**Robotic lawn mower for small gardens**

**Who and why**
- Owners of small lawns want the grass kept short without walking behind a machine.
- We mould parts for several garden-tool brands. Each brand will sell this mower under its own name and in its own body colour.

**Goals**
- Mows by itself inside a boundary wire, and returns to our existing dock.
- 22 cm cutting width; cutting height from 25 to 50 mm, in steps of 10 mm or finer.
- One hour of mowing per charge at 70 W average, from an 18 V, 4 Ah lithium-ion pack.
- At least 0.3 m/s on the level; climbs a 35 % slope.
- Notices an obstacle that it touches on any side.
- Owners change blades and battery with ordinary hand tools.

**Limits**
- At most 720 mm long, 430 mm wide and 290 mm high.
- At most 11 kg. It is carried by hand: the grip takes 120 N upward.
- Lives outdoors in sun, rain and wet clippings; IP24.
- EN 50636-2-107: a stop control within easy reach, and blades at rest within 2 s of a stop or a lift.

**The dock (fixed)**
- Supplies 21.6 V, 1.5 A.
- Its level tongue is 14 mm high, centred 177.5 mm above the lawn. It carries one contact plate on each side, 62 mm over the plates, and floats sideways.

**Volume and cost**
- 30,000 a year.
- Works cost of EUR 170 or less, without the dock.

**Our works and suppliers**
- We have a toolroom, sheet-metal and machine shops, plastics and rubber presses, printing for prototypes, and assembly lines. Regular suppliers cast, forge, extrude, sinter, form wire, cut sheet, build circuit boards, and sell motors and battery packs.

The designer's answer:

**What the slope asks of the wheels**

I size the drive at the brief's limits. At 11 kg the mower weighs 108 N. A 35 % slope is 19.3 degrees, so gravity pulls back with 36 N, and I allow another 10 N for rolling in grass. On a 210 mm wheel, 46 N × 0.105 m is 4.8 N m, or 2.4 N m for each of two driven wheels. A bought 42 mm brushless gearmotor rated at 3 N m, with 7 N m peak, covers that. At 33 rpm it gives 0.36 m/s on the lug tips, and 0.34 m/s when the lugs sink in to the tread.

Four driven wheels would grip better, but two more gearmotors at 650 g each eat most of the 1.5 kg that I have in hand under the mass limit, and the cost aim cannot carry them. I drive the two rear wheels and put two free casters under the nose. The mower then steers by wheel speed alone. I expect about 70 % of the weight on the driven wheels.

The gearmotors lie on one cross line. Their bodies take 202 of the 248 mm between their mounting pads, and the leads turn in what remains. The wheels start 15 mm outside the pads and are 52 mm wide, so the mower is 382 mm wide. The price is an uncut strip: the wheel's outside stands 81 mm beyond the cutting circle.

The 7 N m peak has to get from a 10 mm shaft seat with one flat into a plastic wheel. On the flat it means about 50 MPa (7 N m / 2 mm over 3 × 23 mm), too much for polypropylene. A sintered steel hub takes it there and passes it on through a 20 mm hexagon, 18.5 mm long in the wheel, at about 3 MPa.

**A cutter that rises under a dial**

A rigid steel bar of 220 × 40 × 3 mm weighs 0.2 kg and stores about 38 J at 2,900 rpm. I use three loose blades on a moulded disc instead. Each weighs under 3 g, carries about 1 J and swings back when it hits something. It pulls on its pivot with about 21 N. At 0.36 m/s a blade passes every 2.5 mm of travel. Both edges are ground, so the owner can turn a blade over.

The motor drives the disc directly, with no belt to tension. It stands in a cup, and the cup moves up and down for the cutting height. A lever that tilts the wheel carriers would have to lift the whole mower. A second motor for the height adds a driver and cost, and it is used a few times a season. So the owner turns a dial. A six-start thread of 48 mm lead moves the cup 40 mm in 300 degrees. That is less than one turn, so one tab between two stops ends the travel. A ball plunger holds each 5 mm step, from 20 to 60 mm. At the top setting the cup ends at 199 mm, and motor, thread and dial still fit under a lid whose top is 258 mm above the ground.

A shield covers the disc. On each side its rim comes down over 110 degrees, and over the middle 90 it reaches 8 mm below the blades, to keep feet and stones out; front and rear stay open to the grass. At the 20 mm setting those guards run only 12 mm above the ground and will touch on humps. Whether the mower rides over them is to be tested; if not, the dial's lower stop must move up to 25 mm.

**One dry room, and a roof that floats**

Battery, boards and gearmotors share one tub with a screwed cover. A 4 mm silicone cord, squeezed by 1 mm, seals the joint under fourteen screws. Every moving passage has its own barrier: a lip seal on each drive shaft, a bellows round the motor cup, an O-ring on the dial's neck, silicone boots on the stop button's stems, a silicone mat moulded with the keys, and a labyrinth ahead of the blade motor's sealed bearing. The casters go into blind towers, so nothing passes through there. A membrane vent lets the tub breathe.

A fixed shell with bumper strips would need switches all round. I let the whole shell float on four rubber posts with ball heads, 8 mm fore and aft, and read a magnet on it with a Hall sensor. The shell also sheds the rain and snaps off for service. When the nose is lifted, the caster spindles drop 10 mm and their magnets leave two more sensors.

The stop button is a red bar 100 mm long on top, behind the lid. It works two separate Hall switches. Each clears its own latch, which cuts the motor drivers and brakes the blades without the controller.

The handle belongs to the tub, so the posts never carry the mower when it is lifted by the grip. With 120 N at the grip, the legs pry about the rear edge of their brackets: 120 × 35.5 / 7 mm, over four screws, is 152 N each.

**Thirty thousand a year**

This number pays for moulds, and the cost aim rules out paint. The shell is injection-moulded ASA, coloured through, so a new brand means a change of granulate. Thermoforming has cheaper tools, but the shell needs screw bosses, a collar and a magnet's seat on its inside, and all of these would be added by hand. The tub is glass-filled polypropylene for stiffness; its mould needs side slides for the gearmotor pads. The driven wheels are polypropylene with an overmoulded tyre. The charging port and the battery hatch are flame-retardant PC-ABS. Caster axles, caster spindles and blade screws are cold-headed, contacts and blades stamped. The small disc hub is turned, because its bore and spigot must run true.

I buy the motors, pack, bearings, shaft seals, buffers, switch, vent and connectors.

**Leads, assembly and service**

The blade lead stands in a free loop inside the height sleeve, which gives it slack for the 40 mm of travel. The charging cable ends in a sealed M12 plug, with enough length for the shell to stand beside the chassis while connected. The ribbon to the control bay is folded, so that the cover can lie beside the tub in the same way.

Assembly starts with the tub: casters from below, gearmotors through the sides, then bellows, guide and height unit from above. Boards, seal and cover follow, then dial, lid, handle and battery. Wheels go on next, then the finished shell, and the shield and blades last.

**Where it stands against the brief**

- Boundary wire and return to the dock: coils on a sensor board in the nose read the wire; to be tested.
- Cutting width: met as a nominal 22 cm, 219 mm over the blade tips. Cutting height: met, 20 to 60 mm in 5 mm steps.
- Size: met, about 650 × 382 × 258 mm over handle, wheels and lid, against 720 × 430 × 290 mm.
- Mass: 9.5 kg by estimate against 11 kg, so met on paper; to be weighed.
- Speed: met at 18 V, 0.34 to 0.36 m/s; with a nearly empty pack, at 15 V, to be tested. In proportion it falls to 0.28 to 0.30 m/s against 0.3; if the light load on the level doesn't make that up, I need a faster gearmotor. Slope: torque met, 2.4 of 3 N m; grip on wet grass to be tested.
- Running time: 18 V × 4 Ah = 72 Wh against 70 Wh. That leaves hardly any margin, so a new pack is to be tested; an aged one will fall short. That stays open: I must ask the buyer whether the hour is meant for a new pack only; if not, it takes a larger one.
- Grip load: to be tested. The working gives 152 N on each handle screw; their pull-out and the tub's brackets decide.
- Obstacles: ahead, to be tested. Sideways the nose gives only about 2 mm, and a low obstacle can meet a rear wheel before the shell; also to be tested. If the first touch goes unnoticed, the shell's opening must leave more room beside the lid's hinge, which is what limits it sideways; if the second does, the shell's sides must cover the tyres. Behind, missed in part: the handle does not float, so a touch there shows only in the wheel currents. Before release the back of the grip must get a sealed contact strip that reports the touch. I have yet to work out how its lead enters the sealed tub, where it plugs into the main board and what force closes it. A lower obstacle passes under the grip to the tub or the tyres; whether the wheel currents tell of it is to be tested.
- Blade stop: I estimate 1.6 s against 2 s; this and the rest of EN 50636-2-107 are to be tested. A lift by the tail grip is missed: it leaves the casters down at first and shows only in the wheel currents. Before release the tail must get a lift sensor of its own that brakes the blades through a stop latch. I have yet to work out whether it feels the pull on the grip or the load leaving the rear wheels, how it stays quiet on humps, and how its signal reaches the latch inside the sealed tub. The model still lacks both this sensor and the grip's contact strip. IP24: to be tested.
- Sun and wet clippings: not shown. The clear PC lid, the PC-ABS cover and port and the PP parts need UV-stabilised grades, not named yet; weathering and clogging under the shield are to be tested.
- Dock: the contacts suit the 62 mm tongue and 1.5 A, but the port leaves only about 6.5 mm on each side of it, so docking is to be tested. A mower that is switched off does not charge.
- Hand tools: met. Blades need a 3 mm hexagon key and fresh thread locker, the battery hatch a cross-head driver for six screws.
- Brand colours: met, by the moulded-in colour of the shell. The brand's name has no place in the model yet; the shell or trim must get one.
- Works cost: not costed; the sum against EUR 170 must be worked out before release. Two drives, the hand dial and unpainted mouldings serve it; the grip's contact strip and the tail's lift sensor add to it.

design.py (build123d, millimetres) builds the pieces and their assembly, and ends with product, the parts list, where each made piece names the folder of its shop programs. Its other words: bodies: what moves as one, the first standing still; joins: how the copies of a body hold; joints: a tree, each at 0 in the pose drawn; holds_by: the pair that keeps a setting, or hand, or load; lifted: off the floor for this move; stops: copies that meet at the end of a range; loops: pins that close a linkage; couples: gears, screws, belts and cables; followers: pushed along until they touch; rolls: how it runs on the floor; springs: their two ends; cables: drawn only; order: each copy with the way it comes from, and how far; show: about six seconds of the product at work; along: threaded on before the wire is fixed; flexes: a piece that bends as the hinge; yearly: how many are made in a year; spec: the ratings, loads, sizes and flows of such a product; drives: what moves each axis. Part 1 of 4:

FILE: design.py
"""Robotic lawn mower: 22 cm cut, 18 V 4 Ah, guided by a boundary wire.

The origin is on the ground under the middle of the rear axle; the nose points to -y.
Body and chassis mouldings are drawn in that frame, the others round their own axis.
Plans are lists of corners (x, y, radius); a half plan runs from nose to tail on the +x side.
"""

import functools
import math

from build123d import *
from build123d.topology.shape_core import SkipClean


# Moulding and screws
WALL = 2.5
HEAVY_WALL = 3  # wheels, disc and flanges
SHELL_WALL, TUB_WALL = 3.5, 3.5
DRAFT = 1
CORE_DRAFT = 0.6
BOSS_D, PILOT_D, CLEAR_D = 8.4, 3.1, 4.4  # for ST3.9 screws
SMALL_BOSS_D, SMALL_PILOT_D = 6.4, 2.3  # for ST2.9 screws
SCREW_L, LONG_SCREW_L, SMALL_SCREW_L = 13, 16, 9.5
INSERT_D, INSERT_L = 5, 8  # the hole that the M4 heat-set insert is made for; its knurl is not drawn
BARB, FINGER_W = 0.3, 8  # of the snaps
M4_CLEAR_D = 4.5
BOARD_T, BOARD_HOLE_D = 1.6, 3.2

# Shell. Each station runs from the rim up to the bay: blend to its neighbours, rim (x, y), then
# the creases of ledge, ledge crown, ledge root, cheek, brow, shoulder, bonnet and deck (x, y, z).
RIM_Z = 78
BEAD_H, BEAD_OUT = 8, 1.4
STATIONS = [
    (0, (0, -486), (0, -479, 117), (0, -475, 121), (0, -470, 123), (0, -455, 180), (0, -448, 201), (0, -432, 213), (0, -388, 218), (0, -245, 232)),
    (12, (49, -484), (48, -477, 117), (47, -473, 121), (46, -468, 123), (57, -453, 180), (54, -446, 201), (46, -429, 212), (45, -386, 217), (45, -245, 232)),
    (10, (78, -480), (76, -474, 98), (73, -471, 102), (72, -461, 105), (69, -446, 179), (68, -438, 195), (62, -423, 206), (52, -384, 217), (52, -245, 235)),
    (14, (104, -474), (100, -470, 91), (110, -455, 105), (110, -439, 107), (109, -425, 164), (110, -417, 181), (102, -404, 196), (62, -381, 216), (55, -238, 235)),
    (8, (149, -456), (146, -452, 91), (133, -442, 106), (126, -422, 142), (122, -415, 165), (122, -408, 179), (112, -397, 194), (69, -375, 216), (57, -228, 236)),
    (30, (173, -434), (167, -426, 100), (151, -420, 124), (138, -408, 153), (129, -402, 172), (126, -400, 180), (117, -390, 194), (73, -366, 216), (58, -218, 237)),
    (8, (177, -396), (159, -392, 149), (150, -391, 158), (141, -390, 167), (132, -389, 175), (130, -388, 181), (121, -380, 194), (76, -354, 218), (60, -206, 238)),
    (14, (181, -275), (161, -273, 164), (149, -264, 177), (144, -260, 182), (140, -259, 188), (138, -258, 199), (131, -258, 212), (86, -256, 228), (63, -180, 240)),
    (14, (183, -207), (177, -210, 110), (153, -189, 124), (148, -187, 193), (143, -186, 200), (142, -186, 211), (135, -186, 223), (92, -186, 236), (66, -150, 243)),
    (12, (185, -110), (180, -112, 109), (155, -110, 122), (151, -110, 203), (147, -110, 213), (146, -110, 223), (139, -110, 234), (96, -110, 243), (70, -105, 247)),
    (40, (172, -40), (167, -40, 106), (153, -40, 121), (150, -40, 203), (147, -40, 214), (146, -40, 224), (138, -40, 237), (97, -40, 246), (72, -40, 248)),
    (30, (150, 62), (146, 60, 110), (144, 58, 130), (141, 54, 190), (139, 52, 205), (137, 50, 218), (128, 46, 231), (92, 40, 241), (70, 8, 245)),
    # the tail
    (60, (142, 126), (138, 122, 110), (137, 121, 130), (133, 117, 170), (129, 108, 190), (125, 94, 207), (116, 68, 228), (85, 48, 240), (62, 14, 245)),
    (60, (82, 133), (81, 129, 110), (80, 128, 130), (78, 125, 170), (76, 115, 191), (74, 101, 209), (68, 74, 230), (54, 50, 241), (40, 16, 245)),
    (0, (0, 134), (0, 130, 110), (0, 129, 130), (0, 126, 170), (0, 116, 191), (0, 102, 209), (0, 75, 230), (0, 51, 241), (0, 16, 245)),
]
CREASE_BLENDS = (1.2, 1, 2.5, 2, 2.5, 4, 3, 4, 14, 3)  # bead, wall foot, then the creases above
CROWN = (-30, 240)  # shift in y, and z, of the edge where the skin closes inside the bay's opening
# Wheel arch: x, then the corners (y, z) from the front foot to the rear foot.
ARCH = [
    (84, (-124, 60), (-121, 180), (-106, 234), (-40, 241), (42, 234), (88, 198), (104, 160), (108, 60)),
    (157, (-134, 60), (-128, 195), (-117, 246), (-40, 255), (46, 247), (98, 209), (118, 165), (122, 60)),
    (206, (-132, 60), (-124, 176), (-101, 224), (-30, 226), (46, 214), (90, 186), (104, 155), (108, 60)),
]
ARCH_BLENDS, ARCH_CREASE = (0, 70, 55, 40, 50, 36, 60, 0), 12
ARCH_LIP = [(191, -500, 0), (191, -10, 300), (184, 62, 80), (168, 112, 0), (168, 150, 0)]
TAIL_RIM_Z, HAND_NOTCH = 146, [(62, 140, 0), (52, 184, 14)]  # (x, z) of the way to the handle
OPENING = [(56, -257, 13), (76, -153, 5), (81, -146, 5), (86, 31, 14)]
COLLAR_FOOT = (218, 0.04)  # height at the opening's front, and rise toward the tail
# Two ribbed lands beside the bay, each with a pocket, and a notch behind them
LANDS, LAND_H = [
    [(72, -150, 0), (85, -150, 1), (88, -143, 1), (95, -143, 1), (95, -139, 1), (93, -137, 1), (96, -108, 3), (72, -106, 0)],
    [(78, -97, 0), (96, -99, 1), (97, -93, 1), (102, -93, 1), (104, -57, 3), (78, -54, 0)],
], 2
NOTCHES, NOTCH_DEPTH = [
    [(84.5, -132, 1), (91, -132, 1), (91.5, -115, 1), (85, -116, 1)],
    [(93, -82, 1), (99.5, -82, 1), (100, -62, 1), (93.5, -63, 1)],
    [(103, -49, 0.5), (105, -29, 0.5), (96, -32, 0.5)],
], 1.4
SKIRT_SCREWS, SKIRT_PAD_Z = [(104, -461), (146, -441), (171.5, -194), (172, -146)], 72.5
MAGNET_AT, MAGNET_D, MAGNET_H = (0, -362, 157), 12, 5  # bump magnet

# Trim
TRIM = [(30, -433, 12), (46, -439, 4), (54, -462, 0), (170, -462, 0), (170, -139, 0), (104, -112, 3), (94, -162, 6), (99, -190, 8), (87, -280, 300), (72, -388, 18), (30, -395, 100)]
TRIM_SIDE_EDGE = ((-392, 180), (-122, 221))  # (y, z)
TRIM_NOSE_EDGE = ((54, 202), (116, 181))  # (x, z)
TRIM_SEAT, TRIM_PROUD, TRIM_GAP = 1, 1.2, 0.25
TRIM_SCREWS = [(0, -411, 203), (100, -372, 191), (111, -262, 205), (120, -150, 220)]  # boss ends

# Skirt and comb
SKIRT_END_Y, SHELF_Z, SHELF_W = -122, 67, 21
SKIRT_INSET = (1.6, 4.4)  # inside the rim, at its top and at the shelf
FLAP = [(-464, SHELF_Z + 1, 0), (-460, 58, 3), (-420, 60, 2), (-414, 54, 3), (-414, 36, 1), (-382, 33, 12), (-360, 37, 6), (-348, 44, 6), (-200, 39, 0), (-130, 38, 0), (-129, 36, 0), (-100, 35, 0), (-100, SHELF_Z + 1, 0)]
TEETH, TOOTH_PITCH, TOOTH_TIP_Z = 10, 28, 40
TOOTH_ROOT, TOOTH_TIP, TOOTH_INSET = (4, 23), (2.6, 5), (17, 12)

# Charging port
PORT_AT, PORT_LEAN = (0, -458, 177.5), 20
PORT = [(43, -21.5, 6), (55, 6, 20), (54, 21.5, 8)]
PORT_BACK_Y, PORT_THROAT = -402, (84, 27)
PORT_TAB_Z, PORT_TAB_T, PORT_SCREW = 190, 3.2, (24, -384)
TERMINAL_T = 0.75
CONTACT_T, CONTACT_W, CONTACT_R, CONTACT_HOLE_D = 0.46, 10, 1, 3.2
CONTACT_X, CONTACT_SCREW_X, CONTACT_Y = 37, 21, -394
CONTACT_RUN = (22, 18, 17, 14)  # tab, leaf, ramp and lead-in
CONTACT_BENDS = (90, 24, -56)

# Control bay
BAY = [(51, -243, 5), (67, -35, 6)]
BAY_SLOPE, LID_FOOT_Z = 3, 227  # the lid's foot rises toward the tail
LID_WALL, LID_SIDE_H = 2.2, 9
LID_PANEL, LID_PANEL_H = [(37, -214, 10), (48, -80, 12)], 22
LID_BLISTER, LID_BLISTER_H = [(41, -225, 5), (50, -149, 8), (26, -113, 8)], 1.2  # the raised field over the dial
LID_LIP, LID_GRIP_Y = (42, 8, 11), -84
# Ear and hinge knuckle on each side: y, then the outer x, the length and the height of their foot, edge and top
LID_BUMPS = [(LID_GRIP_Y, [(69.5, 20, 0), (69, 19.4, 5), (55, 15, 19.5)]), (-229, [(51.2, 11, 6), (51, 10.6, 12), (47, 9, 15.5)])]
HINGE_Y, HINGE_Z, HINGE_LUG = -237, 231.5, (52.4, 4.2, 4.2)
LID_OPEN = 130  # it lies back on the edge of the bonnet
HINGE_PIN, HINGE_HOLE_D = (4, 8), 4.3  # ISO 8740
CATCH_X, CATCH_BOSS_D, CATCH_MAGNET = 58, 9.6, (6, 3)  # the magnets that keep it shut
CUTTER_Y = -166
DECK_Z, KEY_DECK_Z, KEY_DECK_Y = 219, 229, -113
DIAL_D, DIAL_H, DIAL_GRIPS, POINTER = 86, 24, 12, (12, 34)
KEYS, KEY_PITCH, KEYS_Y, KEY_SIZE = (4, 2), (17, 20), -81, (12, 8)
KEY_MAT, MAT_FLANGE, MAT_SQUEEZE = (78, 36, 4), 3, 0.7
LAMP_D, LAMP_GAP = 3.2, 1.6  # light pipes of the translucent mat, and their height over the board
BUTTON_Y, BUTTON_Z, BUTTON_SIZE, BUTTON_BEVEL = 4.5, 241, (100, 34, 15), (9, 5.5)
BUTTON_TRAVEL, STEM_X, STEM_D, STEM_END_Z, STEM_GUIDE_Z = 5, 30, 7.4, 217, 243
BUTTON_ROCK = 3.6  # degrees: pressed at one end, the bar tips about the other stem and cannot wedge
STOP_MAGNET = (10, 4, 3)
BOOT, BOOT_FLANGE, BOOT_SQUEEZE, BOOT_HOLE_D = (13, 11.2, 13), (16.2, 2), 0.4, 13.4  # outside, bore and depth
PEDESTAL = (56, 23, 8)  # half width at its top, rear end, height of its slope
PEDESTAL_RIBS, PEDESTAL_RIB_T = (-8, 8), 2.6  # y from the middle of the button
STOP_SPRING = dict(wire=1, outer=17, active_coils=4, free_length=28, fitted_length=BUTTON_SIZE[2] - WALL + BUTTON_TRAVEL)

# Rear wheel, along z from its inner face
WHEEL_D, WHEEL_W, WHEEL_X, WHEEL_TURN = 210, 52, 139, -3
AXLE_Z = WHEEL_D / 2
LUGS, LUG_T, SPOKES = 18, 5, 6
TYRE_PARTING = 24
LUG = [(95, 0.5), (102, 0.5), (104.8, 16), (AXLE_Z, TYRE_PARTING), (104.7, 45), (103, 50), (89, 51.6), (86, 48), (95, 40)]
RIM_OUTSIDE = [(94, 0), (93.3, 38), (89, 45.5), (81, 48.6)]
TREAD = [(97.6, 0), (98, TYRE_PARTING), (97.5, 39.5), (92, 48.4), (81, 51.4)]
PAD = [(96, TYRE_PARTING), (99.3, TYRE_PARTING), (99, 41), (94, 48.2), (92, 46), (96, 39)]
FACE_R, FACE_Z, WINDOW_R, BOWL_Z, FACE_HUB = 74, 35, 63, 37.5, (52, 47)
SPOKE_FOOT, SPOKE_TOP, SPOKE_RIDGE = 20, 13, (6, 38, 2.2)
CAP_D, CAP_SEAT_D, CAP_T, CAP_BARB_Z = 38, 33, 3, 4.8
HUB_AF, HUB_Z, HUB_FLANGE = 20, (13.5, 37.5), (32, 3)
SHAFT_D, SHAFT_SEAT_D, SHAFT_FLAT, WHEEL_WASHER = 12, 10, 9, (30, 5.3, 3)  # the hub is clamped against the step

# Casters
CASTER_AT, CASTER_TRAIL, CASTER_SWIVEL = (91, -394), 20, 15
CASTER_D, CASTER_W = 70, 42
CASTER_DROP, CLIP_PLAY, LIFT_MAGNET = 10, 0.05, (14, 8, 3)
FORK_GAP, FORK_T, FORK_TOP_Z, FORK_SOCKET = 45.6, 3.8, 80, (74.5, 86)  # 6 clear of the tread
SPINDLE_D, SPINDLE_PLAY, SPINDLE_TOP_Z, COLLAR_D, COLLAR_T = 8, 0.2, 127.3, 13, 2
SPINDLE_CLIP, AXLE_CLIP = (7, 14, 0.9), (5, 11, 0.7)  # DIN 6799: groove, outside and thickness
CASTER_AXLE_D, CASTER_BEARING = 6, (19, 6)  # 626
BUSH_SEAT_D, HOLDER_TOP_Z, HOLDER_FLANGE_D, HOLDER_EAR = 9.95, 112, 24, (37, 165)  # reach and angle of the left ear
CASTER_TOWER_D, CASTER_BORE_D, CASTER_ROOF = 22, 16, (128.3, 130.3)  # shut at the top, so that the tub stays sealed

# Tub and cover
TUB = [(62, -433, 40), (114, -403, 18), (114, 94, 25)]
JOINT_Z, FLOOR_Z, REAR_FLOOR_Z, STEP_Y = 141, 92, 52, -40
FLOOR_RIBS, FLOOR_RIB_Z = ((-52, 0, 52), (-358, -310, -262, -58)), 104
GROOVE_W, GROOVE_DEPTH, SEAL_D, SEAL_SQUEEZE = 5, 4.5, 4, 1
COVER_SCREWS = [(40, -444), (125, -378), (125, -275), (125, -170), (125, -62), (125, 56), (82, 105)]
LOW_DECK_Z, HUMP_Z, HUMP = 154, 176, [(104, -92, 16), (104, 86, 20)]
WELL_R, WELL_Z, GUIDE_SCREW_R = 59, 112, 69
PAD_X, MOUNT_SIZE, MOUNT_SCREWS = 124, (72, 54, 3.5), (56, 36)
GEARMOTOR_D, GEARMOTOR_L, GEARMOTOR_PCD, GEARMOTOR_SPIGOT = 42, (48, 50), 35, (25, 2)
SHAFT_SEAL, MOUNT_RING, MOUNT_GLAND = (22, 7), (GEARMOTOR_D, 3), (46.8, 3.8)
BATTERY, BATTERY_AT, POCKET = (104, 42, 70), (9, 50, 54), (126, 45.5)
HATCH, HATCH_SCREWS, GASKET_W, GASKET_T, GASKET_SQUEEZE = (152, 75), (69, 32), 5, 3, 1
BATTERY_PAD, BATTERY_PAD_T = (60, 24, 4), 6
BATTERY_LEAD_AT, BATTERY_LEAD_D = (-50, 54), 16
BATTERY_PLUG_AT, BATTERY_PLUG, BATTERY_PLUG_NOSE = (46, 66), (10, 12, 13), (7, 9, 6)  # y and z on the end of the pack
SWITCH_AT, SWITCH_HOLE, SWITCH_GAP = (-93, 66), (13, 19.4), 0.8
SWITCH_LAND, SWITCH_LAND_T = (20, 26), 1.5
BOARD_Z = 131
MAIN_BOARD, MAIN_SCREWS = [(95, -66, 4), (95, 44, 4)], [(0, -58), (86, -58), (86, 35)]
SENSOR_BOARD = [(80, -414, 3), (105, -399, 3), (105, -372, 3), (60, -372, 3), (44, -348, 3)]
SENSOR_SCREWS = [(52, -398), (30, -358)]
KEY_BOARD, KEY_BOARD_Z = [(52, -110, 3), (52, 16, 3)], 215.4
KEY_BOARD_TOP = KEY_BOARD_Z + BOARD_T
KEY_SCREWS = [(0, -106), (46, -96), (46, -66), (44, BUTTON_Y), (16, BUTTON_Y), (0, -56)]
HANDLE_Z, HANDLE_H, HANDLE_ROUND, HANDLE_SCREWS = JOINT_Z - HEAVY_WALL, 20, 7, [(49, 111.5), (60, 111.5)]
HANDLE, HANDLE_HOLE, HANDLE_CHEEKS = [(70, 102, 0), (66, 164, 18)], [(38, 90, 0), (44, 144, 8)], (37.4, 71.9)
HANDLE_CELLS, HANDLE_CELL, DRAIN_D = 4, 20, 3
CHARGE_AT, CHARGE_THREAD, CHARGE_PLUG = (-36, -322), 16, (26, 29)  # M12 socket in an M16 body; height and arm of its plug
CHARGE_LEAD_D, CHARGE_LEAD_PITCH, CHARGE_CABLE_D = 2, 3.9, 4
P_CLIP_W, P_CLIP_T, P_CLIP_REACH = 10, 1.2, 10
VENT_AT, VENT_THREAD = (84, -30), 12

TOWER_D, TOWER_Z = 14, BOARD_Z - 11
# Sockets with their plugs: piece, pins, and the place on the board. Only the two ends of a ribbon and the two wheels share a size.
SOCKETS = {
    "left": ("Motor socket", 8, (56, -54)), "right": ("Motor socket", 8, (-56, -54)), "blade": ("Blade socket", 10, (20, -54)),
    "battery": ("Power socket", 6, (-50, 28)), "switch": ("Switch socket", 4, (-68, 28)), "dock": ("Dock socket", 2, (-86, -38)),
}
RIBBON_SOCKETS = {
    "sensors": ("Signal socket", 10, (78, -14)), "nose": ("Signal socket", 10, (24, -372)),
    "keypad": ("Bay socket", 15, (0, 30)), "bay": ("Bay socket", 15, (0, -30)),
}
SOCKET_SIZE, SOCKET_PITCH = (3.7, 7.4, 17), 3  # Micro-Fit 3.0, in two rows: length without its pins, width and height
RIBBON_SOCKET_SIZE, RIBBON_PITCH = (1.9, 4.5, 9), 2  # JST PH

# Shell posts
POSTS = [(88, -322, LOW_DECK_Z), (84, 60, HUMP_Z)]
BUFFER_D, BUFFER_H, BUFFER_PLATE, BUFFER_STUD, POST_RING = 15, 15, 1.5, 10, (22, 9)
BALL_D, BALL_NECK, BALL_Z = 12, 6.4, 35
SOCKET_MOUTH_D, SOCKET_BOSS_D = 10, 20  # about 80 N to pull each off, twice its share of the chassis at 2 g
BEND_Z, SOCKET_Z = 7, 28
SOCKET_SCREWS, SHELL_FLOAT = 28, 8  # all that the gap round the bay allows

# Height unit
CUT_HEIGHTS, CUT_STEP, CUT_HEIGHT = (20, 60), 5, 35
CUT_MID = sum(CUT_HEIGHTS) / 2
LEAD, STARTS, THREAD_DEPTH, THREAD_BASE, FLANK = 48, 6, 2.5, 5.8, 30
PITCH = LEAD / STARTS
DIAL_TURN = (CUT_MID - CUT_HEIGHT) * 360 / LEAD
CUP_R, CUP_H, CUP_FLAT, CUP_FLOOR, CUP_OVER_BLADES = 39, 112, 38.4, 3, 27
CUP_Z = CUT_HEIGHT + CUP_OVER_BLADES
THREAD_FROM, SLOT_FROM, SLOT_W, SLIDE_PLAY = 28, 46, 9, 0.3
BELLOWS_R, BELLOWS_FOLDS, BELLOWS_T, BELLOWS_GAP = (43.6, 54.6), 4, 2.4, 1.9  # its lips are squeezed into the gap
GUIDE_Z, SLEEVE_Z, LUG_Z, SLEEVE_TOP_Z = WELL_Z + BELLOWS_GAP, 146, 153, 204
SLEEVE_FLANGE_R, DETENT_R, STOP_TAB, STOP_W = 54, 50, (58, 6), 7
KEEPER_R, KEEPER_ANGLES, KEEPER_WASHER, KEEPER_PLAY = 62.5, (55, 125, 270), (25, 5.3, 1.5), 0.4  # washers on the guide keep the sleeve down
COLLAR_GAP = 1.5  # from the sleeve up to the cover, which only centres it
PLUNGER_SIZE, PLUNGER_COLLAR, DETENT_BALL, DETENT_DEPTH = (8, 9), (8.5, 1.1), 6.5, 1.5
NECK_D, NECK_CORD, NECK_SEAL_Z, DIAL_Z = 20, 3, 213.8, DECK_Z + 1.5
KEY_AF, KEY_FROM, DIAL_BARB_Z = 17, 9.5, 2  # above the foot of the dial
SHIELD = [(24, 0), (35.5, 0), (35.5, -BELLOWS_GAP), (62, -BELLOWS_GAP), (104, -7), (117, -14), (120, -22.4), (120, -25)]
SHIELD_SCREW_R, SHIELD_SCREW_ANGLES, SHIELD_UNDER = 31.8, (35, 145, 215, 325), -BELLOWS_GAP - WALL  # unevenly, so that its guards come to the sides
GUARD_DROP, GUARD_ANGLE, GUARD_RAMP = 8, 110, 10  # below the blades; degrees of the rim on each side, and of each ramped end

# Cutter, from the plane of the blades
BLADE_MOTOR, BLADE_MOTOR_PCD, BLADE_SHAFT_D, BLADE_SHAFT_FLAT = (52, 42), 38, 8, 3.3
MOTOR_RING, MOTOR_GROOVE = (45, 1.5), (2.1, 1.15)
DISC = [(7.05, 10), (27, 10), (49, 4.3), (92, 4.3)]
DISC_SCREW_R, PIVOT_R, BLADES = 15, 82, 3
DISC_HUB = dict(spigot=(14, 2.5), flange=(40, 7), boss=(18, 9), bore=11)
BLADE, BLADE_CORNER, BLADE_HOLE_D, BLADE_HOLE_AT, BLADE_BEVEL, BLADE_LAND = (35, 18, 0.61), 1, 6.3, 7.5, 15, 0.05
PIVOT_HEAD, PIVOT_SHOULDER, PIVOT_THREAD_L = (10, 2.6), (6, 1.3), 7.5
PIVOT_SOCKET, PIVOT_THREAD, PIVOT_RELIEF = (3, 2.2), (4, 0.7), (3.1, 1)


def lean(height, draft=DRAFT):
    return abs(height) * math.tan(math.radians(draft))


def whole(half):
    """A symmetric plan or pattern from its +x half."""
    return [*half, *((-p[0], *p[1:]) for p in reversed(half) if p[0])]


def oblong(w, l, r, x=0, y=0):
    return [(x + w / 2, y - l / 2, r), (x + w / 2, y + l / 2, r), (x - w / 2, y + l / 2, r), (x - w / 2, y - l / 2, r)]


def outline(corners, grow=0.0):
    """The wire round a plan whose corners run anticlockwise, offset outward by grow."""
    points, arcs = [Vector(c[0], c[1]) for c in corners], []
    for k, (p, corner) in enumerate(zip(points, corners)):
        a, b = (p - points[k - 1]).normalized(), (points[(k + 1) % len(points)] - p).normalized()
        turn = math.atan2(a.cross(b).Z, a.dot(b))
        out = (a + b).cross(Vector(0, 0, 1)).normalized()
        p += out * (grow / math.cos(turn / 2))
        r = max(corner[2] + math.copysign(1, turn) * grow, 0.4) if corner[2:] and corner[2] else 0
        back, bulge = r * math.tan(abs(turn) / 2), math.copysign(r / math.cos(turn / 2) - r, turn)
        arcs.append((p - a * back, p - out * bulge, p + b * back) if r else (p,))
    edges = []
    for arc, following in zip(arcs, arcs[1:] + arcs[:1]):
        edges += [Edge.make_three_point_arc(*arc)] if arc[1:] else []
        edges.append(Edge.make_line(arc[-1], following[0]))
    return Wire(edges)


def plan(corners, z=0.0, grow=0.0, on=Plane.XY):
    return on.offset(z) * Face(outline(corners, grow))


def slab(corners, z0, z1, grow=0.0, draft=DRAFT, on=Plane.XY):
    """A plan drawn at z0 that narrows by its draft toward z1."""
    return Solid.make_loft([on.offset(z) * outline(corners, g) for z, g in ((z0, grow), (z1, grow - math.copysign(lean(z1 - z0, draft), draft)))], ruled=True)


def pin(d, z0, z1, draft=CORE_DRAFT, at=(0, 0)):
    """A boss or core pin of diameter d at z0 that narrows by its draft toward z1."""
    base = Plane((*at[:2], z0), x_dir=(1, 0, 0), z_dir=(0, 0, z1 - z0))
    return Solid.make_cone(d / 2, d / 2 - math.copysign(lean(z1 - z0, draft), draft), abs(z1 - z0), base) if draft else Solid.make_cylinder(d / 2, abs(z1 - z0), base)


def rod(d, z0, z1, at=(0, 0)):
    return pin(d, z0, z1, 0, at)


def ring(outer, inner, height, z=0.0):
    with BuildPart() as part:
        with BuildSketch(Plane.XY.offset(z)):
            Circle(outer / 2)
            if inner:
                Circle(inner / 2, mode=Mode.SUBTRACT)
        extrude(amount=height)
    return part.part


def section(points):
    """A face in the XZ plane through points (r, z), to revolve or extrude."""
    return Face(Wire.make_polygon([(r, 0, z) for r, z in points]))


def turned(points, angle=360):
    return Solid.revolve(section(points), angle, Axis.Z)


def hexagon(af):
    return [(af / math.sqrt(3) * math.cos(k * math.pi / 3), af / math.sqrt(3) * math.sin(k * math.pi / 3), 0) for k in range(6)]


def polar(r, angle):
    return r * math.cos(math.radians(angle)), r * math.sin(math.radians(angle))


def ring_of(r, count, start=0):
    return [polar(r, start + 360 * k / count) for k in range(count)]


def both(shape):
    return [shape, shape.mirror(Plane.YZ)]


def mirrored(half):
    """The whole of a solid that ends on the plane of symmetry."""
    faces = [f for f in half.faces() if any(abs(v.X) > 1e-3 for v in f.vertices()) or abs(f.center().X) > 1e-3]
    return Solid(Shell([f for face in faces for f in both(face)])).fix()


# Skins: a net of crease points, flat between the creases and blended over them.
def toward(a, b, far, most=0.45):
    return a + (b - a) * min(far / (b - a).length, most)


def sunk(net, depth):
    """The net moved inward by depth."""
    def facet(i, j):
        return (net[i + 1][j + 1] - net[i][j]).cross(net[i + 1][j] - net[i][j + 1]).normalized()

    def moved(i, j):
        near = [facet(p, q) for p in (i - 1, i) for q in (j - 1, j) if 0 <= p < len(net) - 1 and 0 <= q < len(net[0]) - 1]
        way = sum(near, Vector()).normalized()
        return net[i][j] - way * (depth * len(near) / sum(n.dot(way) for n in near))

    return [[moved(i, j) for j in range(len(row))] for i, row in enumerate(net)]


def blended(row, blends):
    points = []
    for j, (p, r) in enumerate(zip(row, blends)):
        points += [toward(p, row[j - 1], r, 1 / 3), p, toward(p, row[j + 1], r, 1 / 3)] if r else [p]
    return points


def crease(points, guide):
    """A cubic spline on these poles, with its knots spaced like the guide's points."""
    run = [0.0]
    for a, b in zip(guide, guide[1:]):
        run.append(run[-1] + math.sqrt((b - a).length))
    inner = [sum(run[k:k + 3]) / 3 / run[-1] for k in range(1, len(run) - 3)]
    return Edge.make_bspline(points, [0] * 4 + inner + [1] * 4, 3)


def skin(net, along, across):
    """Faces lofted from crease to crease, and the first and last crease."""
    rows = [blended(row, along) for row in net]
    guide = rows[len(rows) // 2]
    bands, last = [], rows[0]
    for below, row, above, r in zip(rows, rows[1:], rows[2:], across):
        reach = [min(r, 0.45 * (a - p).length, 0.45 * (b - p).length) for b, p, a in zip(below, row, above)]
        start, end = ([toward(p, q, s) for p, q, s in zip(row, side, reach)] for side in (below, above))
        bands += [(last, start), (start, [(a + b + p * 2) / 4 for a, p, b in zip(start, row, end)], end)]
        last = end
    bands.append((last, rows[-1]))
    faces = [Shell.make_loft([Wire([crease(c, guide)]) for c in band], ruled=len(band) == 2).face() for band in bands]
    return faces, crease(rows[0], guide), crease(rows[-1], guide)


def closed(faces, ends, off_plane):
    """The solid under a skin, shut by flat faces at its ends and on the plane where it is open."""
    faces = [*faces, *(Face(Wire([e, Edge.make_line(e @ 1, e @ 0)])) for e in ends)]
    rim = [e for face in faces for e in face.edges() if all(abs(off_plane(e @ t)) < 1e-3 for t in (0, 0.5, 1))]
    return Solid(Shell([*faces, Face(Wire.combine(rim)[0])])).fix()


STATION_BLENDS = [0, 0, *(s[0] for s in STATIONS[1:-1]), 0, 0]


def squared(row):
    """The row with its ends square to the plane of symmetry."""
    (a, b), (c, d) = row[:2], row[-2:]
    return [Vector(0, a.Y, a.Z), Vector(b.X / 3, a.Y, a.Z), *row[1:-1], Vector(c.X / 3, d.Y, d.Z), Vector(0, d.Y, d.Z)]


def rim_row(inset, z):
    points = [Vector(*s[1]) for s in STATIONS]
    around = [Vector(-points[1].X, points[1].Y), *points, Vector(-points[-2].X, points[-2].Y)]
    along = [(p - a).normalized() + (b - p).normalized() for a, p, b in zip(around, points, around[2:])]
    return [p + Vector(0, 0, 1).cross(t).normalized() * inset + Vector(0, 0, z) for p, t in zip(points, along)]


def rim_curve(inset, z):
    return crease(blended(squared(rim_row(inset, z)), STATION_BLENDS), blended(squared(rim_row(0, 0)), STATION_BLENDS))


def rim_slab(*levels):
    """A solid with the rim's plan, through levels (inset, z)."""
    return Solid.make_loft([Wire(both(rim_curve(*level))) for level in levels], ruled=True)


@functools.cache
def hull(depth=0.0):
    """The +x half of the body's skin as a solid, or what lies deeper than depth under it."""
    creases = [[Vector(s[k]) for s in STATIONS] for k in range(2, len(STATIONS[0]))]
    crown = [Vector(p.X / 3, p.Y * 0.7 + CROWN[0], CROWN[1]) for p in creases[-1]]
    net, blends = [rim_row(BEAD_OUT, RIM_Z), rim_row(BEAD_OUT + 0.5, RIM_Z + BEAD_H + 2), *creases, crown], CREASE_BLENDS
    if depth:
        net, blends = sunk(net, depth), blends[1:]
        net[0], net[-1] = ([Vector(p.X, p.Y, z - depth) for p in row] for row, z in ((net[0], RIM_Z), (net[-1], CROWN[1])))
    else:
        net[:1] = rim_row(0, RIM_Z), rim_row(0.3, RIM_Z + BEAD_H)
    faces, *ends = skin([squared(row) for row in net], STATION_BLENDS, blends)
    return closed(faces, ends, lambda p: p.X)


@functools.cache
def arch(depth=0.0):
    """A wheel arch as a solid, or what lies deeper than depth under it."""
    net, foot = [[Vector(row[0], y, z) for y, z in row[:0:-1]] for row in ARCH], ARCH[0][1][1] - depth
    if depth:
        net = sunk(net, depth)
        net[0], net[-1] = ([Vector(x, p.Y, p.Z) for p in row] for row, x in ((net[0], ARCH[0][0]), (net[-1], ARCH[-1][0])))
        net = [[Vector(p.X, p.Y, p.Z if 0 < j < len(row) - 1 else foot) for j, p in enumerate(row)] for row in net]
    faces, *ends = skin(net, ARCH_BLENDS, [ARCH_CREASE])
    return closed(faces, ends, lambda p: p.Z - foot)


SIDE_VIEW = Plane.YZ
FRONT_VIEW = Plane.XZ
PORT_FACE = Plane(PORT_AT, x_dir=(1, 0, 0), z_dir=(0, -math.cos(math.radians(PORT_LEAN)), math.sin(math.radians(PORT_LEAN))))
COLLAR_PLANE = Plane((0, OPENING[0][1], COLLAR_FOOT[0]), x_dir=(1, 0, 0), z_dir=(0, -COLLAR_FOOT[1], 1))
LID_PLANE = Plane((0, BAY[0][1], LID_FOOT_Z), x_dir=(1, 0, 0), z_dir=(0, -lean(1, BAY_SLOPE), 1))


# ---------------------------------------------------------------- body
def over_trim_edge(grow=0.0):
    """All that lies higher than the trim's outer edge."""
    (y0, z0), (y1, z1) = TRIM_SIDE_EDGE
    (x0, h0), (x1, h1) = TRIM_NOSE_EDGE
    side = [(y, z0 + (z1 - z0) * (y - y0) / (y1 - y0) - grow) for y in (-510, -70)]
    nose = [(x0, h0 - grow), (x1, h1 - grow), (220, h1 - grow), (220, 300)]
    return slab([*side, (-70, 310), (-510, 310)], 0, 230, 0, 0, SIDE_VIEW) & slab(whole(nose), 60, 520, 0, 0, FRONT_VIEW)


def trim_zone(grow=0.0):
    """All that lies over the +x half of the trim's outline."""
    return slab(whole(TRIM), 150, 270, grow, 0) & over_trim_edge(grow)


def opening(grow=0.0):
    return slab(whole(OPENING), COLLAR_FOOT[0] - 8, 270, grow - lean(8), -DRAFT)


def tail_cut():
    low = slab([(20, 40), (200, 40), (200, TAIL_RIM_Z), (20, TAIL_RIM_Z)], -220, 220, 0, 0, SIDE_VIEW)
    return low + slab(whole(HAND_NOTCH), -200, -90, 0, 0, FRONT_VIEW)


def port_section(back, grow):
    return Pos(0, back, 0) * (PORT_FACE * outline(whole(PORT), grow))


def port_hole(out=20):
    return Solid.make_loft([port_section(-out, 0.3 + lean(out + 9)), port_section(12, 0.3)], ruled=True)


def socket_screws():
    return [(x + s * SOCKET_SCREWS, y, z + SOCKET_Z + HEAVY_WALL) for x, y, z in POSTS for s in (-1, 1)]


def boss_up(d, x, y, z, top=260):
    return pin(d, z, top, -CORE_DRAFT, (x, y))


def screw_boss(x, y, z, depth=34):
    """A boss that hangs from a skin down to z, with the pilot hole for a screw from below."""
    return boss_up(BOSS_D - 1, x, y, z, z + 80) - pin(PILOT_D, z, z + depth, at=(x, y))


@functools.cache
def shell_room():
    """What lies under the +x half of the shell: the shape of its mould's core."""
    hung = [*socket_screws(), (*PORT_SCREW, PORT_TAB_Z), *((x, y, SKIRT_PAD_Z) for x, y in SKIRT_SCREWS)]
    stem = boss_up(MAGNET_D + 3.6, *MAGNET_AT) - rod(MAGNET_D + 0.1, MAGNET_AT[2], MAGNET_AT[2] + MAGNET_H, MAGNET_AT) - pin(MAGNET_D - 1, MAGNET_AT[2], 260, at=MAGNET_AT)
    with SkipClean(), BuildPart() as room:
        add([hull(SHELL_WALL), arch(SHELL_WALL)])
        # collar round the bay, bosses, cups for the trim's bosses and the bump magnet's stem
        add([opening(WALL).split(COLLAR_PLANE), stem, *(screw_boss(*at) for at in hung), *(boss_up(BOSS_D + 4.4, x, y, z - WALL) for x, y, z in TRIM_SCREWS)], mode=Mode.SUBTRACT)
    return room.part


@functools.cache
def shell_outside():
    """The +x half of the shell before it is hollowed."""
    lands = Compound([slab(corners, 234, 250, 0.4, 3) for corners in LANDS])
    notches = Compound([slab(corners, 237, 252, -0.2, -3) for corners in NOTCHES])
    with SkipClean(), BuildPart() as outside:
        add([hull(), lands & Pos(0, 0, LAND_H) * hull()])
        add([trim_zone(TRIM_GAP) - hull(TRIM_SEAT), notches - hull(NOTCH_DEPTH)], mode=Mode.SUBTRACT)
        add(arch() & slab(whole(ARCH_LIP), RIM_Z, 280, 0, CORE_DRAFT))
        add([opening(), *(boss_up(BOSS_D, x, y, z) + rod(CLEAR_D, z - 4, z + 1, (x, y)) for x, y, z in TRIM_SCREWS)], mode=Mode.SUBTRACT)
    return outside.part


def skirt_bosses():
    return [screw_boss(*at, SKIRT_PAD_Z).split(Plane.XY.offset(RIM_Z), Keep.BOTTOM) for at in SKIRT_SCREWS]


def make_shell():
    outside, room = shell_outside(), shell_room()
    with SkipClean(), BuildPart() as half:
        add(outside)
        add([tail_cut(), port_hole()], mode=Mode.SUBTRACT)
        add(room, mode=Mode.SUBTRACT)
        add(skirt_bosses())
    return mirrored(half.part)


@functools.cache
def trim_room():
    return hull(TRIM_SEAT - 0.2).cut(*(screw_boss(*at) for at in TRIM_SCREWS))  # bosses


def make_trim():
    with SkipClean(), BuildPart() as half:
        add(trim_zone() & hull(-TRIM_PROUD))
        add(trim_room(), mode=Mode.SUBTRACT)
    return mirrored(half.part)


def comb_tooth(x):
    def on_rim(inset):
        return rim_curve(inset, 0).intersect(Plane.YZ.offset(abs(x))).vertices().sort_by(Axis.Y)[0].Y

    root, tip = oblong(*TOOTH_ROOT, 1, x, on_rim(TOOTH_INSET[0])), oblong(*TOOTH_TIP, 1, x, on_rim(TOOTH_INSET[1]))
    return Solid.make_loft([Pos(0, 0, SHELF_Z + 0.5) * outline(root), Pos(0, 0, TOOTH_TIP_Z) * outline(tip)], ruled=True)


def make_skirt():
    top, low = SKIRT_INSET
    with BuildPart() as skirt:
        add(rim_slab((low + 1, 30), (low, SHELF_Z), (top, RIM_Z - 0.2)))
        add(rim_slab((low + 2.7, 29), (low + 3.3, SHELF_Z)), mode=Mode.SUBTRACT)
        below = slab([(-500, 20), (-90, 20), (-90, SHELF_Z), (-500, SHELF_Z)], -200, 200, 0, 0, SIDE_VIEW)
        add(below - slab(FLAP, -210, 210, 0, 0, SIDE_VIEW), mode=Mode.SUBTRACT)  # leaves the side flaps
        add(rim_slab((low + WALL - 0.5, SHELF_Z + WALL), (top + WALL - 0.2, RIM_Z + 1)), mode=Mode.SUBTRACT)
        add(rim_slab((SHELF_W, 50), (SHELF_W, 70)), mode=Mode.SUBTRACT)
        split(bisect_by=Plane.XZ.offset(-SKIRT_END_Y))
        add([comb_tooth((k - (TEETH - 1) / 2) * TOOTH_PITCH) for k in range(TEETH)])
        with Locations(*whole(SKIRT_SCREWS)):  # pads under the shell's bosses
            add(pin(BOSS_D - 0.6, SHELF_Z + 1, SKIRT_PAD_Z))
            add(pin(CLEAR_D, SKIRT_PAD_Z, SHELF_Z - 0.5), mode=Mode.SUBTRACT)
    return skirt.part


def port_funnel(depth):
    """The port's outside, or what lies deeper than depth in it."""
    share = depth / WALL
    throat = FRONT_VIEW.offset(depth - PORT_BACK_Y) * outline([(PORT_THROAT[0] / 2 - 2, PORT_AT[2] - PORT_THROAT[1] / 2, 5), (PORT_THROAT[0] / 2 + 0.5, PORT_AT[2] + 3, 12), (PORT_THROAT[0] / 2, PORT_AT[2] + PORT_THROAT[1] / 2 - 1, 5), (-PORT_THROAT[0] / 2, PORT_AT[2] + PORT_THROAT[1] / 2 - 1, 5), (-PORT_THROAT[0] / 2 - 0.5, PORT_AT[2] + 3, 12), (2 - PORT_THROAT[0] / 2, PORT_AT[2] - PORT_THROAT[1] / 2, 5)], -depth)
    return Solid.make_loft([port_section(-share, -1.15 * depth), port_section(8 - share, -0.3 - 1.6 * depth), port_section(14 - 2 * share, -4 - depth), throat], ruled=True)


def make_port():
    z, back, (tip_x, tip_y) = PORT_AT[2], FRONT_VIEW, contact_line()[-1]
    rest_x = tip_x + CONTACT_T / 2 * math.cos(math.radians(sum(CONTACT_BENDS[1:])))
    with BuildPart() as port:
        add(port_funnel(0))
        add(port_funnel(WALL), mode=Mode.SUBTRACT)
        # ribs that the contacts' tips press on, tab for the shell's screws, and bosses and windows for the contacts
        rib = Solid.make_loft([back.offset(-y) * outline(oblong(20, t, 0, rest_x + 10, z)) for y, t in ((PORT_BACK_Y, 2.4), (CONTACT_Y + tip_y - 4, 1.4))])
        add(both(rib & port_funnel(WALL / 2)))
        add(slab(oblong(2 * PORT_SCREW[0] + 14, PORT_TAB_T, 1, 0, PORT_TAB_Z - PORT_TAB_T / 2), 1 - PORT_BACK_Y, -PORT_SCREW[1] - 8, 0, CORE_DRAFT, back))
        add([slab(oblong(CLEAR_D, 30, 2.1, x, y + 15 - CLEAR_D / 2), PORT_TAB_Z - 5, PORT_TAB_Z + 1, 0, 0) for x, y in whole([PORT_SCREW])], mode=Mode.SUBTRACT)
        add(both(back * pin(SMALL_BOSS_D, 1 - PORT_BACK_Y, -CONTACT_Y, at=(CONTACT_SCREW_X, z))))
        add(both(back * pin(SMALL_PILOT_D, -CONTACT_Y, 1.2 - PORT_BACK_Y, at=(CONTACT_SCREW_X, z))), mode=Mode.SUBTRACT)
        add(both(slab(oblong(9.4, CONTACT_W + 0.4, 0.5, CONTACT_X - 3.8, z), -PORT_BACK_Y - 1, 1 + WALL - PORT_BACK_Y, 0, 0, back)), mode=Mode.SUBTRACT)
    return port.part


def contact_line():
    """Corners (x, y) of the contact's middle line, from its screw to its tip."""
    points, heading = [(CONTACT_X - CONTACT_RUN[0], CONTACT_T / 2)], 0
    for run, bend in zip(CONTACT_RUN, (*CONTACT_BENDS, 0)):
        points.append(tuple(a + b for a, b in zip(points[-1], polar(run, heading))))
        heading -= bend
    return points


def make_contact():
    with BuildPart() as contact:
        with BuildSketch():
            with BuildLine() as middle:
                FilletPolyline(*contact_line(), radius=CONTACT_R + CONTACT_T / 2)
            trace(middle.line, CONTACT_T)
        extrude(amount=CONTACT_W / 2, both=True)
        add(FRONT_VIEW * rod(CONTACT_HOLE_D, -2, 2, (CONTACT_SCREW_X, 0)), mode=Mode.SUBTRACT)
    return contact.part


def lid_plan(corners):
    return whole([(x, y - BAY[0][1], r) for x, y, r in corners])


@functools.cache
def lid_dome(depth=0.0):
    """The lid's outside, or what lies deeper than depth in it, in the frame of its foot."""
    levels = [(BAY, -depth, -depth), (BAY, LID_SIDE_H - 0.4 * depth, -0.8 - depth), (BAY, LID_SIDE_H + 3 - 0.9 * depth, -4 - 0.5 * depth), (LID_PANEL, LID_PANEL_H - depth, -0.2 * depth)]
    dome = Solid.make_loft([Pos(0, 0, z) * outline(lid_plan(corners), grow) for corners, z, grow in levels], ruled=True)
    blister = Pos(0, 0, LID_BLISTER_H) * dome & slab(lid_plan(LID_BLISTER), LID_SIDE_H, LID_PANEL_H + 2, -depth, 3)
    bumps = []
    for y, rows in LID_BUMPS:
        inner = [rows[-1][0] - 9 - lean(rows[-1][2] - z) for _, _, z in rows]
        wires = [Pos(0, 0, z - share * depth) * outline(oblong(x - x0, l, 3.4, (x + x0) / 2, y - BAY[0][1]), -depth) for (x, l, z), x0, share in zip(rows, inner, (1, 0.4, 1))]
        bumps += both(Solid.make_loft(wires, ruled=True))
    return dome.fuse(blister, *bumps)


def hinge_pin_axis():
    return Plane((0, HINGE_Y, HINGE_Z), x_dir=(0, 1, 0), z_dir=(1, 0, 0))


LID_CATCH = (CATCH_X, LID_GRIP_Y - BAY[0][1])
CATCH_AT = tuple(round(v, 1) for v in LID_PLANE.from_local_coords((*LID_CATCH, -0.3)))


def make_lid():
    (w, reach, high), tail = LID_LIP, BAY[1][1] - BAY[0][1]
    with BuildPart() as lid:
        add(lid_dome())
        add(slab(oblong(w, reach + 4, 3, 0, tail + reach / 2 - 2), 0, LID_WALL, 0, 2))  # the lip that a finger lifts
        add(slab(oblong(w - 1, LID_WALL + 0.4, 1, 0, tail + reach - 1.5), 0, high, 0, 1.5))
        add(lid_dome(LID_WALL), mode=Mode.SUBTRACT)
        add(both(pin(CATCH_BOSS_D, 0, LID_PANEL_H, -CORE_DRAFT, LID_CATCH) & lid_dome(LID_WALL / 2).split(Plane.XY)))
        pocket = rod(CATCH_MAGNET[0] + 0.1, 0, CATCH_MAGNET[1] + 0.1, LID_CATCH) + (pin(CATCH_MAGNET[0] - 1, 0, LID_PANEL_H, at=LID_CATCH) & lid_dome(LID_WALL))
        add([*both(pocket), LID_PLANE.location.inverse() * (hinge_pin_axis() * rod(HINGE_HOLE_D, -70, 70))], mode=Mode.SUBTRACT)
    return lid.part


def finger(points, side=0):
    """A snap finger on +x, set off to one side: a turned section that narrows from its root, the first point, toward its tip."""
    root, tip = points[0][1], min(z for _, z in points)
    return turned(points) & slab(oblong(40, FINGER_W, 0, 20, side), root, tip)


def make_dial():
    r, bore, barb = DIAL_D / 2, NECK_D / 2, NECK_D / 2 - 0.05 - BARB
    with BuildPart() as dial:
        revolve(section([(0, DIAL_H), (r - 10, DIAL_H), (r - 9, DIAL_H - 0.6), (r - 5.5, DIAL_H - 1.6), (r - 2.6, DIAL_H - 5), (r, 0), (r - 2.8, 0), (r - 5.3, DIAL_H - 6), (r - 7, DIAL_H - 4), (r - 10, DIAL_H - 2.8), (0, DIAL_H - 2.8)]))
        with PolarLocations(0, DIAL_GRIPS, 180 / DIAL_GRIPS):
            add(Solid.make_loft([Pos(0, 0, z) * outline(oblong(8, w, 0, x + 4)) for x, w, z in ((r - 1, 6.6, 1.5), (r - 4.1, 7.4, DIAL_H))]), mode=Mode.SUBTRACT)
        add(slab(oblong(*POINTER, 1, 0, -8), DIAL_H + 1, DIAL_H - 0.6, 0, 0), mode=Mode.SUBTRACT)
        # hexagon socket for the sleeve's stem, and three fingers that snap into its groove
        add(pin(NECK_D + 4, DIAL_H - 2, KEY_FROM))
        add(slab(hexagon(KEY_AF + 0.15), KEY_FROM, DIAL_H - 2.8, 0, CORE_DRAFT), mode=Mode.SUBTRACT)
        with PolarLocations(0, 3, 30):
            add(finger([(bore, KEY_FROM), (bore, DIAL_BARB_Z + 0.7), (barb, DIAL_BARB_Z + 0.3), (barb, DIAL_BARB_Z - 0.3), (bore, 0.6), (bore + 1.65, 0.6), (bore + 1.8, KEY_FROM)]))
    return dial.part


def button_cap(depth=0.0):
    (w, l, h), (bevel, rise) = BUTTON_SIZE, BUTTON_BEVEL
    levels = [(-depth, 0), (h - rise - 0.4 * depth, -0.6), (h - depth, -0.6 - bevel * 0.55 + 0.6 * depth)]
    return Solid.make_loft([Pos(0, 0, z) * outline(oblong(w - (bevel if k == 2 else 0), l, 4 if k < 2 else 7), grow - depth) for k, (z, grow) in enumerate(levels)], ruled=True)


def make_stop_button():
    roof, end = BUTTON_SIZE[2] - WALL, STEM_END_Z - BUTTON_Z
    with BuildPart() as button:
        add(button_cap())
        add(button_cap(WALL), mode=Mode.SUBTRACT)
        with Locations((STEM_X, 0), (-STEM_X, 0)):  # guide stems
            add(pin(STEM_D + 0.7, roof + 0.5, end))
            add(pin(PILOT_D, end, roof - 3), mode=Mode.SUBTRACT)
    return button.part


# ---------------------------------------------------------------- rear wheel
def hub_hexagon(z0, z1):
    return slab(hexagon(HUB_AF + 0.1), z0, z1, 0, -CORE_DRAFT)


def wheel_drum():
    """The room in the wheel, out to the middle of its walls."""
    r = RIM_OUTSIDE[0][0]
    return turned([(0, 0), (r - 1.5, 0), (r - 2.2, 37.6), (r - 6, 44.2), (FACE_R + 2, 47.6), (WINDOW_R + 3.8, FACE_Z - 2), (0, FACE_Z - 2)])


def make_wheel():
    web, flange = FACE_Z - 0.5, HUB_Z[0] + HUB_FLANGE[1]
    outside = [*RIM_OUTSIDE, (81, WHEEL_W - 0.4), (78.5, WHEEL_W - 0.4), (78, WHEEL_W - 1.6), (FACE_R + 0.6, WHEEL_W - 1.6), (FACE_R + 0.3, 47), (WINDOW_R + 3, web), (0, web)]
    inside = [(0, web - HEAVY_WALL), (WINDOW_R + 4.5, web - HEAVY_WALL), (FACE_R + 3.4, 46.4), (87, 43), (90.3, 37.2), (91, 0)]
    with BuildPart() as wheel:
        revolve(section(outside + inside))
        add(pin(HUB_AF + 7.6, FACE_Z, flange))  # hub and ribs
        with PolarLocations(0, SPOKES):
            add(slab(oblong(82, 2.4, 0, 53), WHEEL_W, flange + 2, 0, CORE_DRAFT) & wheel_drum())
        add([hub_hexagon(FACE_Z - 2, z) for z in (0, WHEEL_W)], mode=Mode.SUBTRACT)
    return wheel.part


def make_tyre():
    lug = Solid.extrude(section(LUG), (0, LUG_T + 2, 0)).moved(Pos(0, -LUG_T / 2 - 1, 0))
    taper = Solid.make_loft([Pos(0, 0, z) * outline(oblong(40, LUG_T + 0.5 - 2 * lean(z - TYRE_PARTING), 0, 95)) for z in (0, TYRE_PARTING, WHEEL_W)], ruled=True)
    with BuildPart() as tyre:
        revolve(section(TREAD + RIM_OUTSIDE[::-1]))
        with PolarLocations(0, LUGS):
            add([lug & taper, Rot(0, 0, 3.4) * turned(PAD, 360 / LUGS - 6.8)])
        add(turned([(0, 0), *RIM_OUTSIDE, (0, RIM_OUTSIDE[-1][1])]), mode=Mode.SUBTRACT)
    return tyre.part


def spoke(depth=0.0):
    """A spoke along +x, or what lies deeper than depth in it."""
    def across(x, top):
        foot, crest = SPOKE_FOOT / 2 - 1.05 * depth, SPOKE_TOP / 2 - 0.75 * depth
        return SIDE_VIEW.offset(x) * outline([(foot, FACE_Z - depth, 0), (crest, top - depth, 3.5 - depth), (-crest, top - depth, 3.5 - depth), (-foot, FACE_Z - depth, 0)])

    return Solid.make_loft([across(CAP_SEAT_D / 2 + 3, FACE_HUB[1] - 3), across(FACE_R + 2, WHEEL_W - 3.6)], ruled=True)

def make_wheel_face():
    (hub_d, hub_z), (ridge_w, ridge_from, ridge_h), wall = FACE_HUB, SPOKE_RIDGE, 2.2
    seat, catch = CAP_SEAT_D / 2, hub_z - CAP_BARB_Z
    with BuildPart() as face:
        ridge = Solid.make_loft([SIDE_VIEW.offset(x) * outline([(ridge_w / 2 + 1, z - 2.6, 0), (ridge_w / 2 - 0.5, z, 1), (0.5 - ridge_w / 2, z, 1), (-1 - ridge_w / 2, z - 2.6, 0)]) for x, z in ((ridge_from - 5, 44), (ridge_from, 45 + ridge_h), (FACE_R, WHEEL_W - 3.6 + ridge_h))], ruled=True)
        with PolarLocations(0, SPOKES):
            add(spoke() + ridge)
        revolve(section([(0, FACE_Z), (hub_d / 2 + 2, FACE_Z), (hub_d / 2 - 1, hub_z - 2), (hub_d / 2 - 3.5, hub_z), (0, hub_z)]))
        add(turned([(WINDOW_R, BOWL_Z), (WINDOW_R + 0.2, FACE_Z), (FACE_R + 3, FACE_Z), (FACE_R + 3, WHEEL_W), (FACE_R - 2.2, WHEEL_W), (FACE_R - 2.8, 48)]))
        add(turned([(0, FACE_Z), (WINDOW_R + 2.4, FACE_Z), (FACE_R - 0.3, 47.3), (FACE_R, WHEEL_W), (0, WHEEL_W)]), mode=Mode.INTERSECT)
        with PolarLocations(0, SPOKES):
            add(spoke(wall) & rod(2 * FACE_R + 8, 0, WHEEL_W), mode=Mode.SUBTRACT)
        add(turned([(CAP_SEAT_D / 2 + 2, FACE_Z - 1), (hub_d / 2 - 0.3, FACE_Z - 1), (hub_d / 2 - 3.4, hub_z - 3), (hub_d / 2 - 4.4, hub_z - wall), (CAP_SEAT_D / 2 + 2.4, hub_z - wall)]), mode=Mode.SUBTRACT)
        groove = [(seat - 0.03, catch - 1.4), (seat + BARB, catch - 0.6), (seat + BARB, catch + 0.5), (seat - 0.02, catch + 0.9)]  # for the cap's barbs
        add(turned([(0, HUB_Z[1]), (seat - 0.1, HUB_Z[1]), *groove, (seat + 0.02, hub_z), (seat + 0.02, hub_z + 1), (0, hub_z + 1)]), mode=Mode.SUBTRACT)
        add(hub_hexagon(FACE_Z, WHEEL_W), mode=Mode.SUBTRACT)
    return face.part


def make_wheel_cap():
    r, seat, barb = CAP_D / 2, CAP_SEAT_D / 2 - 0.03, CAP_SEAT_D / 2 + BARB - 0.01
    hook = [(seat, 0), (seat, 0.7 - CAP_BARB_Z), (barb, 0.3 - CAP_BARB_Z), (barb, -CAP_BARB_Z), (seat - 0.3, -CAP_BARB_Z - 1.3), (seat - 1.25, -CAP_BARB_Z - 1.3), (seat - 1.4, 0)]
    with BuildPart() as cap:
        revolve(section([(0, CAP_T), (r - 1.6, CAP_T), (r - 0.3, CAP_T - 1.2), (r, 0), (seat - 1.4, 0), (seat - 1.45, 0.6), (0, 0.6)]))
        with PolarLocations(0, 2):  # snap fingers
            add([finger(hook, side * (FINGER_W / 2 + 2)) for side in (1, -1)])
    return cap.part


def hub_bore(z0, z1):
    return rod(SHAFT_SEAT_D + 0.06, z0, z1).split(Plane.YZ.offset(SHAFT_FLAT - SHAFT_SEAT_D / 2 + 0.03), Keep.BOTTOM)


def make_wheel_hub():
    (z0, z1), (flange_d, flange_t) = HUB_Z, HUB_FLANGE
    with BuildPart() as hub:
        with BuildSketch(Plane.XY.offset(z0)):
            Circle(flange_d / 2)
        extrude(amount=flange_t)
        extrude(plan(hexagon(HUB_AF), z0), amount=z1 - z0)
        add(hub_bore(z0, z1), mode=Mode.SUBTRACT)
    return hub.part


# ---------------------------------------------------------------- chassis
def rounded_slab(corners, z0, z1, grow, r, draft=DRAFT):
    """A slab with its edges rounded at z1."""
    block = slab(corners, z0, z1, grow, draft)
    return block.fillet(r, [e for e in block.edges() if abs(e.center().Z - z1) < 1e-3])


def behind(y, z, draft=DRAFT):
    """All that lies behind a wall through (y, z), which leans toward the tail as it goes down."""
    return slab([(y + lean(200, draft) * math.copysign(1, draft), z - 200), (300, z - 200), (300, z + 200), (y - lean(200, draft) * math.copysign(1, draft), z + 200)], -200, 200, 0, 0, SIDE_VIEW)


def tub_room(depth=0.0):
    """The tub's outside, or what lies deeper than depth in it."""
    front, rear = (rounded_slab(whole(TUB), JOINT_Z + depth, z + depth, -depth, 5 - depth) for z in (FLOOR_Z, REAR_FLOOR_Z))
    step = behind(STEP_Y + depth, FLOOR_Z)
    return (front - step) + (rear & step)


def battery_pocket(depth=0.0):
    return slab(oblong(*POCKET, 4, 0, BATTERY_AT[1]), REAR_FLOOR_Z + depth / 2, BATTERY_AT[2] + BATTERY[2] + depth, depth)


def hatch_screws():
    return [(x, BATTERY_AT[1] + s * HATCH_SCREWS[1]) for s in (-1, 1) for x in (-HATCH_SCREWS[0], 0, HATCH_SCREWS[0])]


def mount_screws():
    return [(i * MOUNT_SCREWS[0] / 2, j * MOUNT_SCREWS[1] / 2) for i in (-1, 1) for j in (-1, 1)]


def guide_screws():
    return ring_of(GUIDE_SCREW_R, 4, 45)


def board_towers():
    return [(x, y, REAR_FLOOR_Z if y > STEP_Y else FLOOR_Z) for x, y in whole(MAIN_SCREWS) + whole(SENSOR_SCREWS)]


AXLE_VIEW = Plane((0, 0, AXLE_Z), x_dir=(0, 1, 0), z_dir=(1, 0, 0))
HOLDER_Z, SWITCH_Z = FLOOR_Z - HEAVY_WALL, REAR_FLOOR_Z + TUB_WALL - SWITCH_LAND_T
HOLDER_SCREW = tuple(a + b for a, b in zip(CASTER_AT, polar(*HOLDER_EAR)))
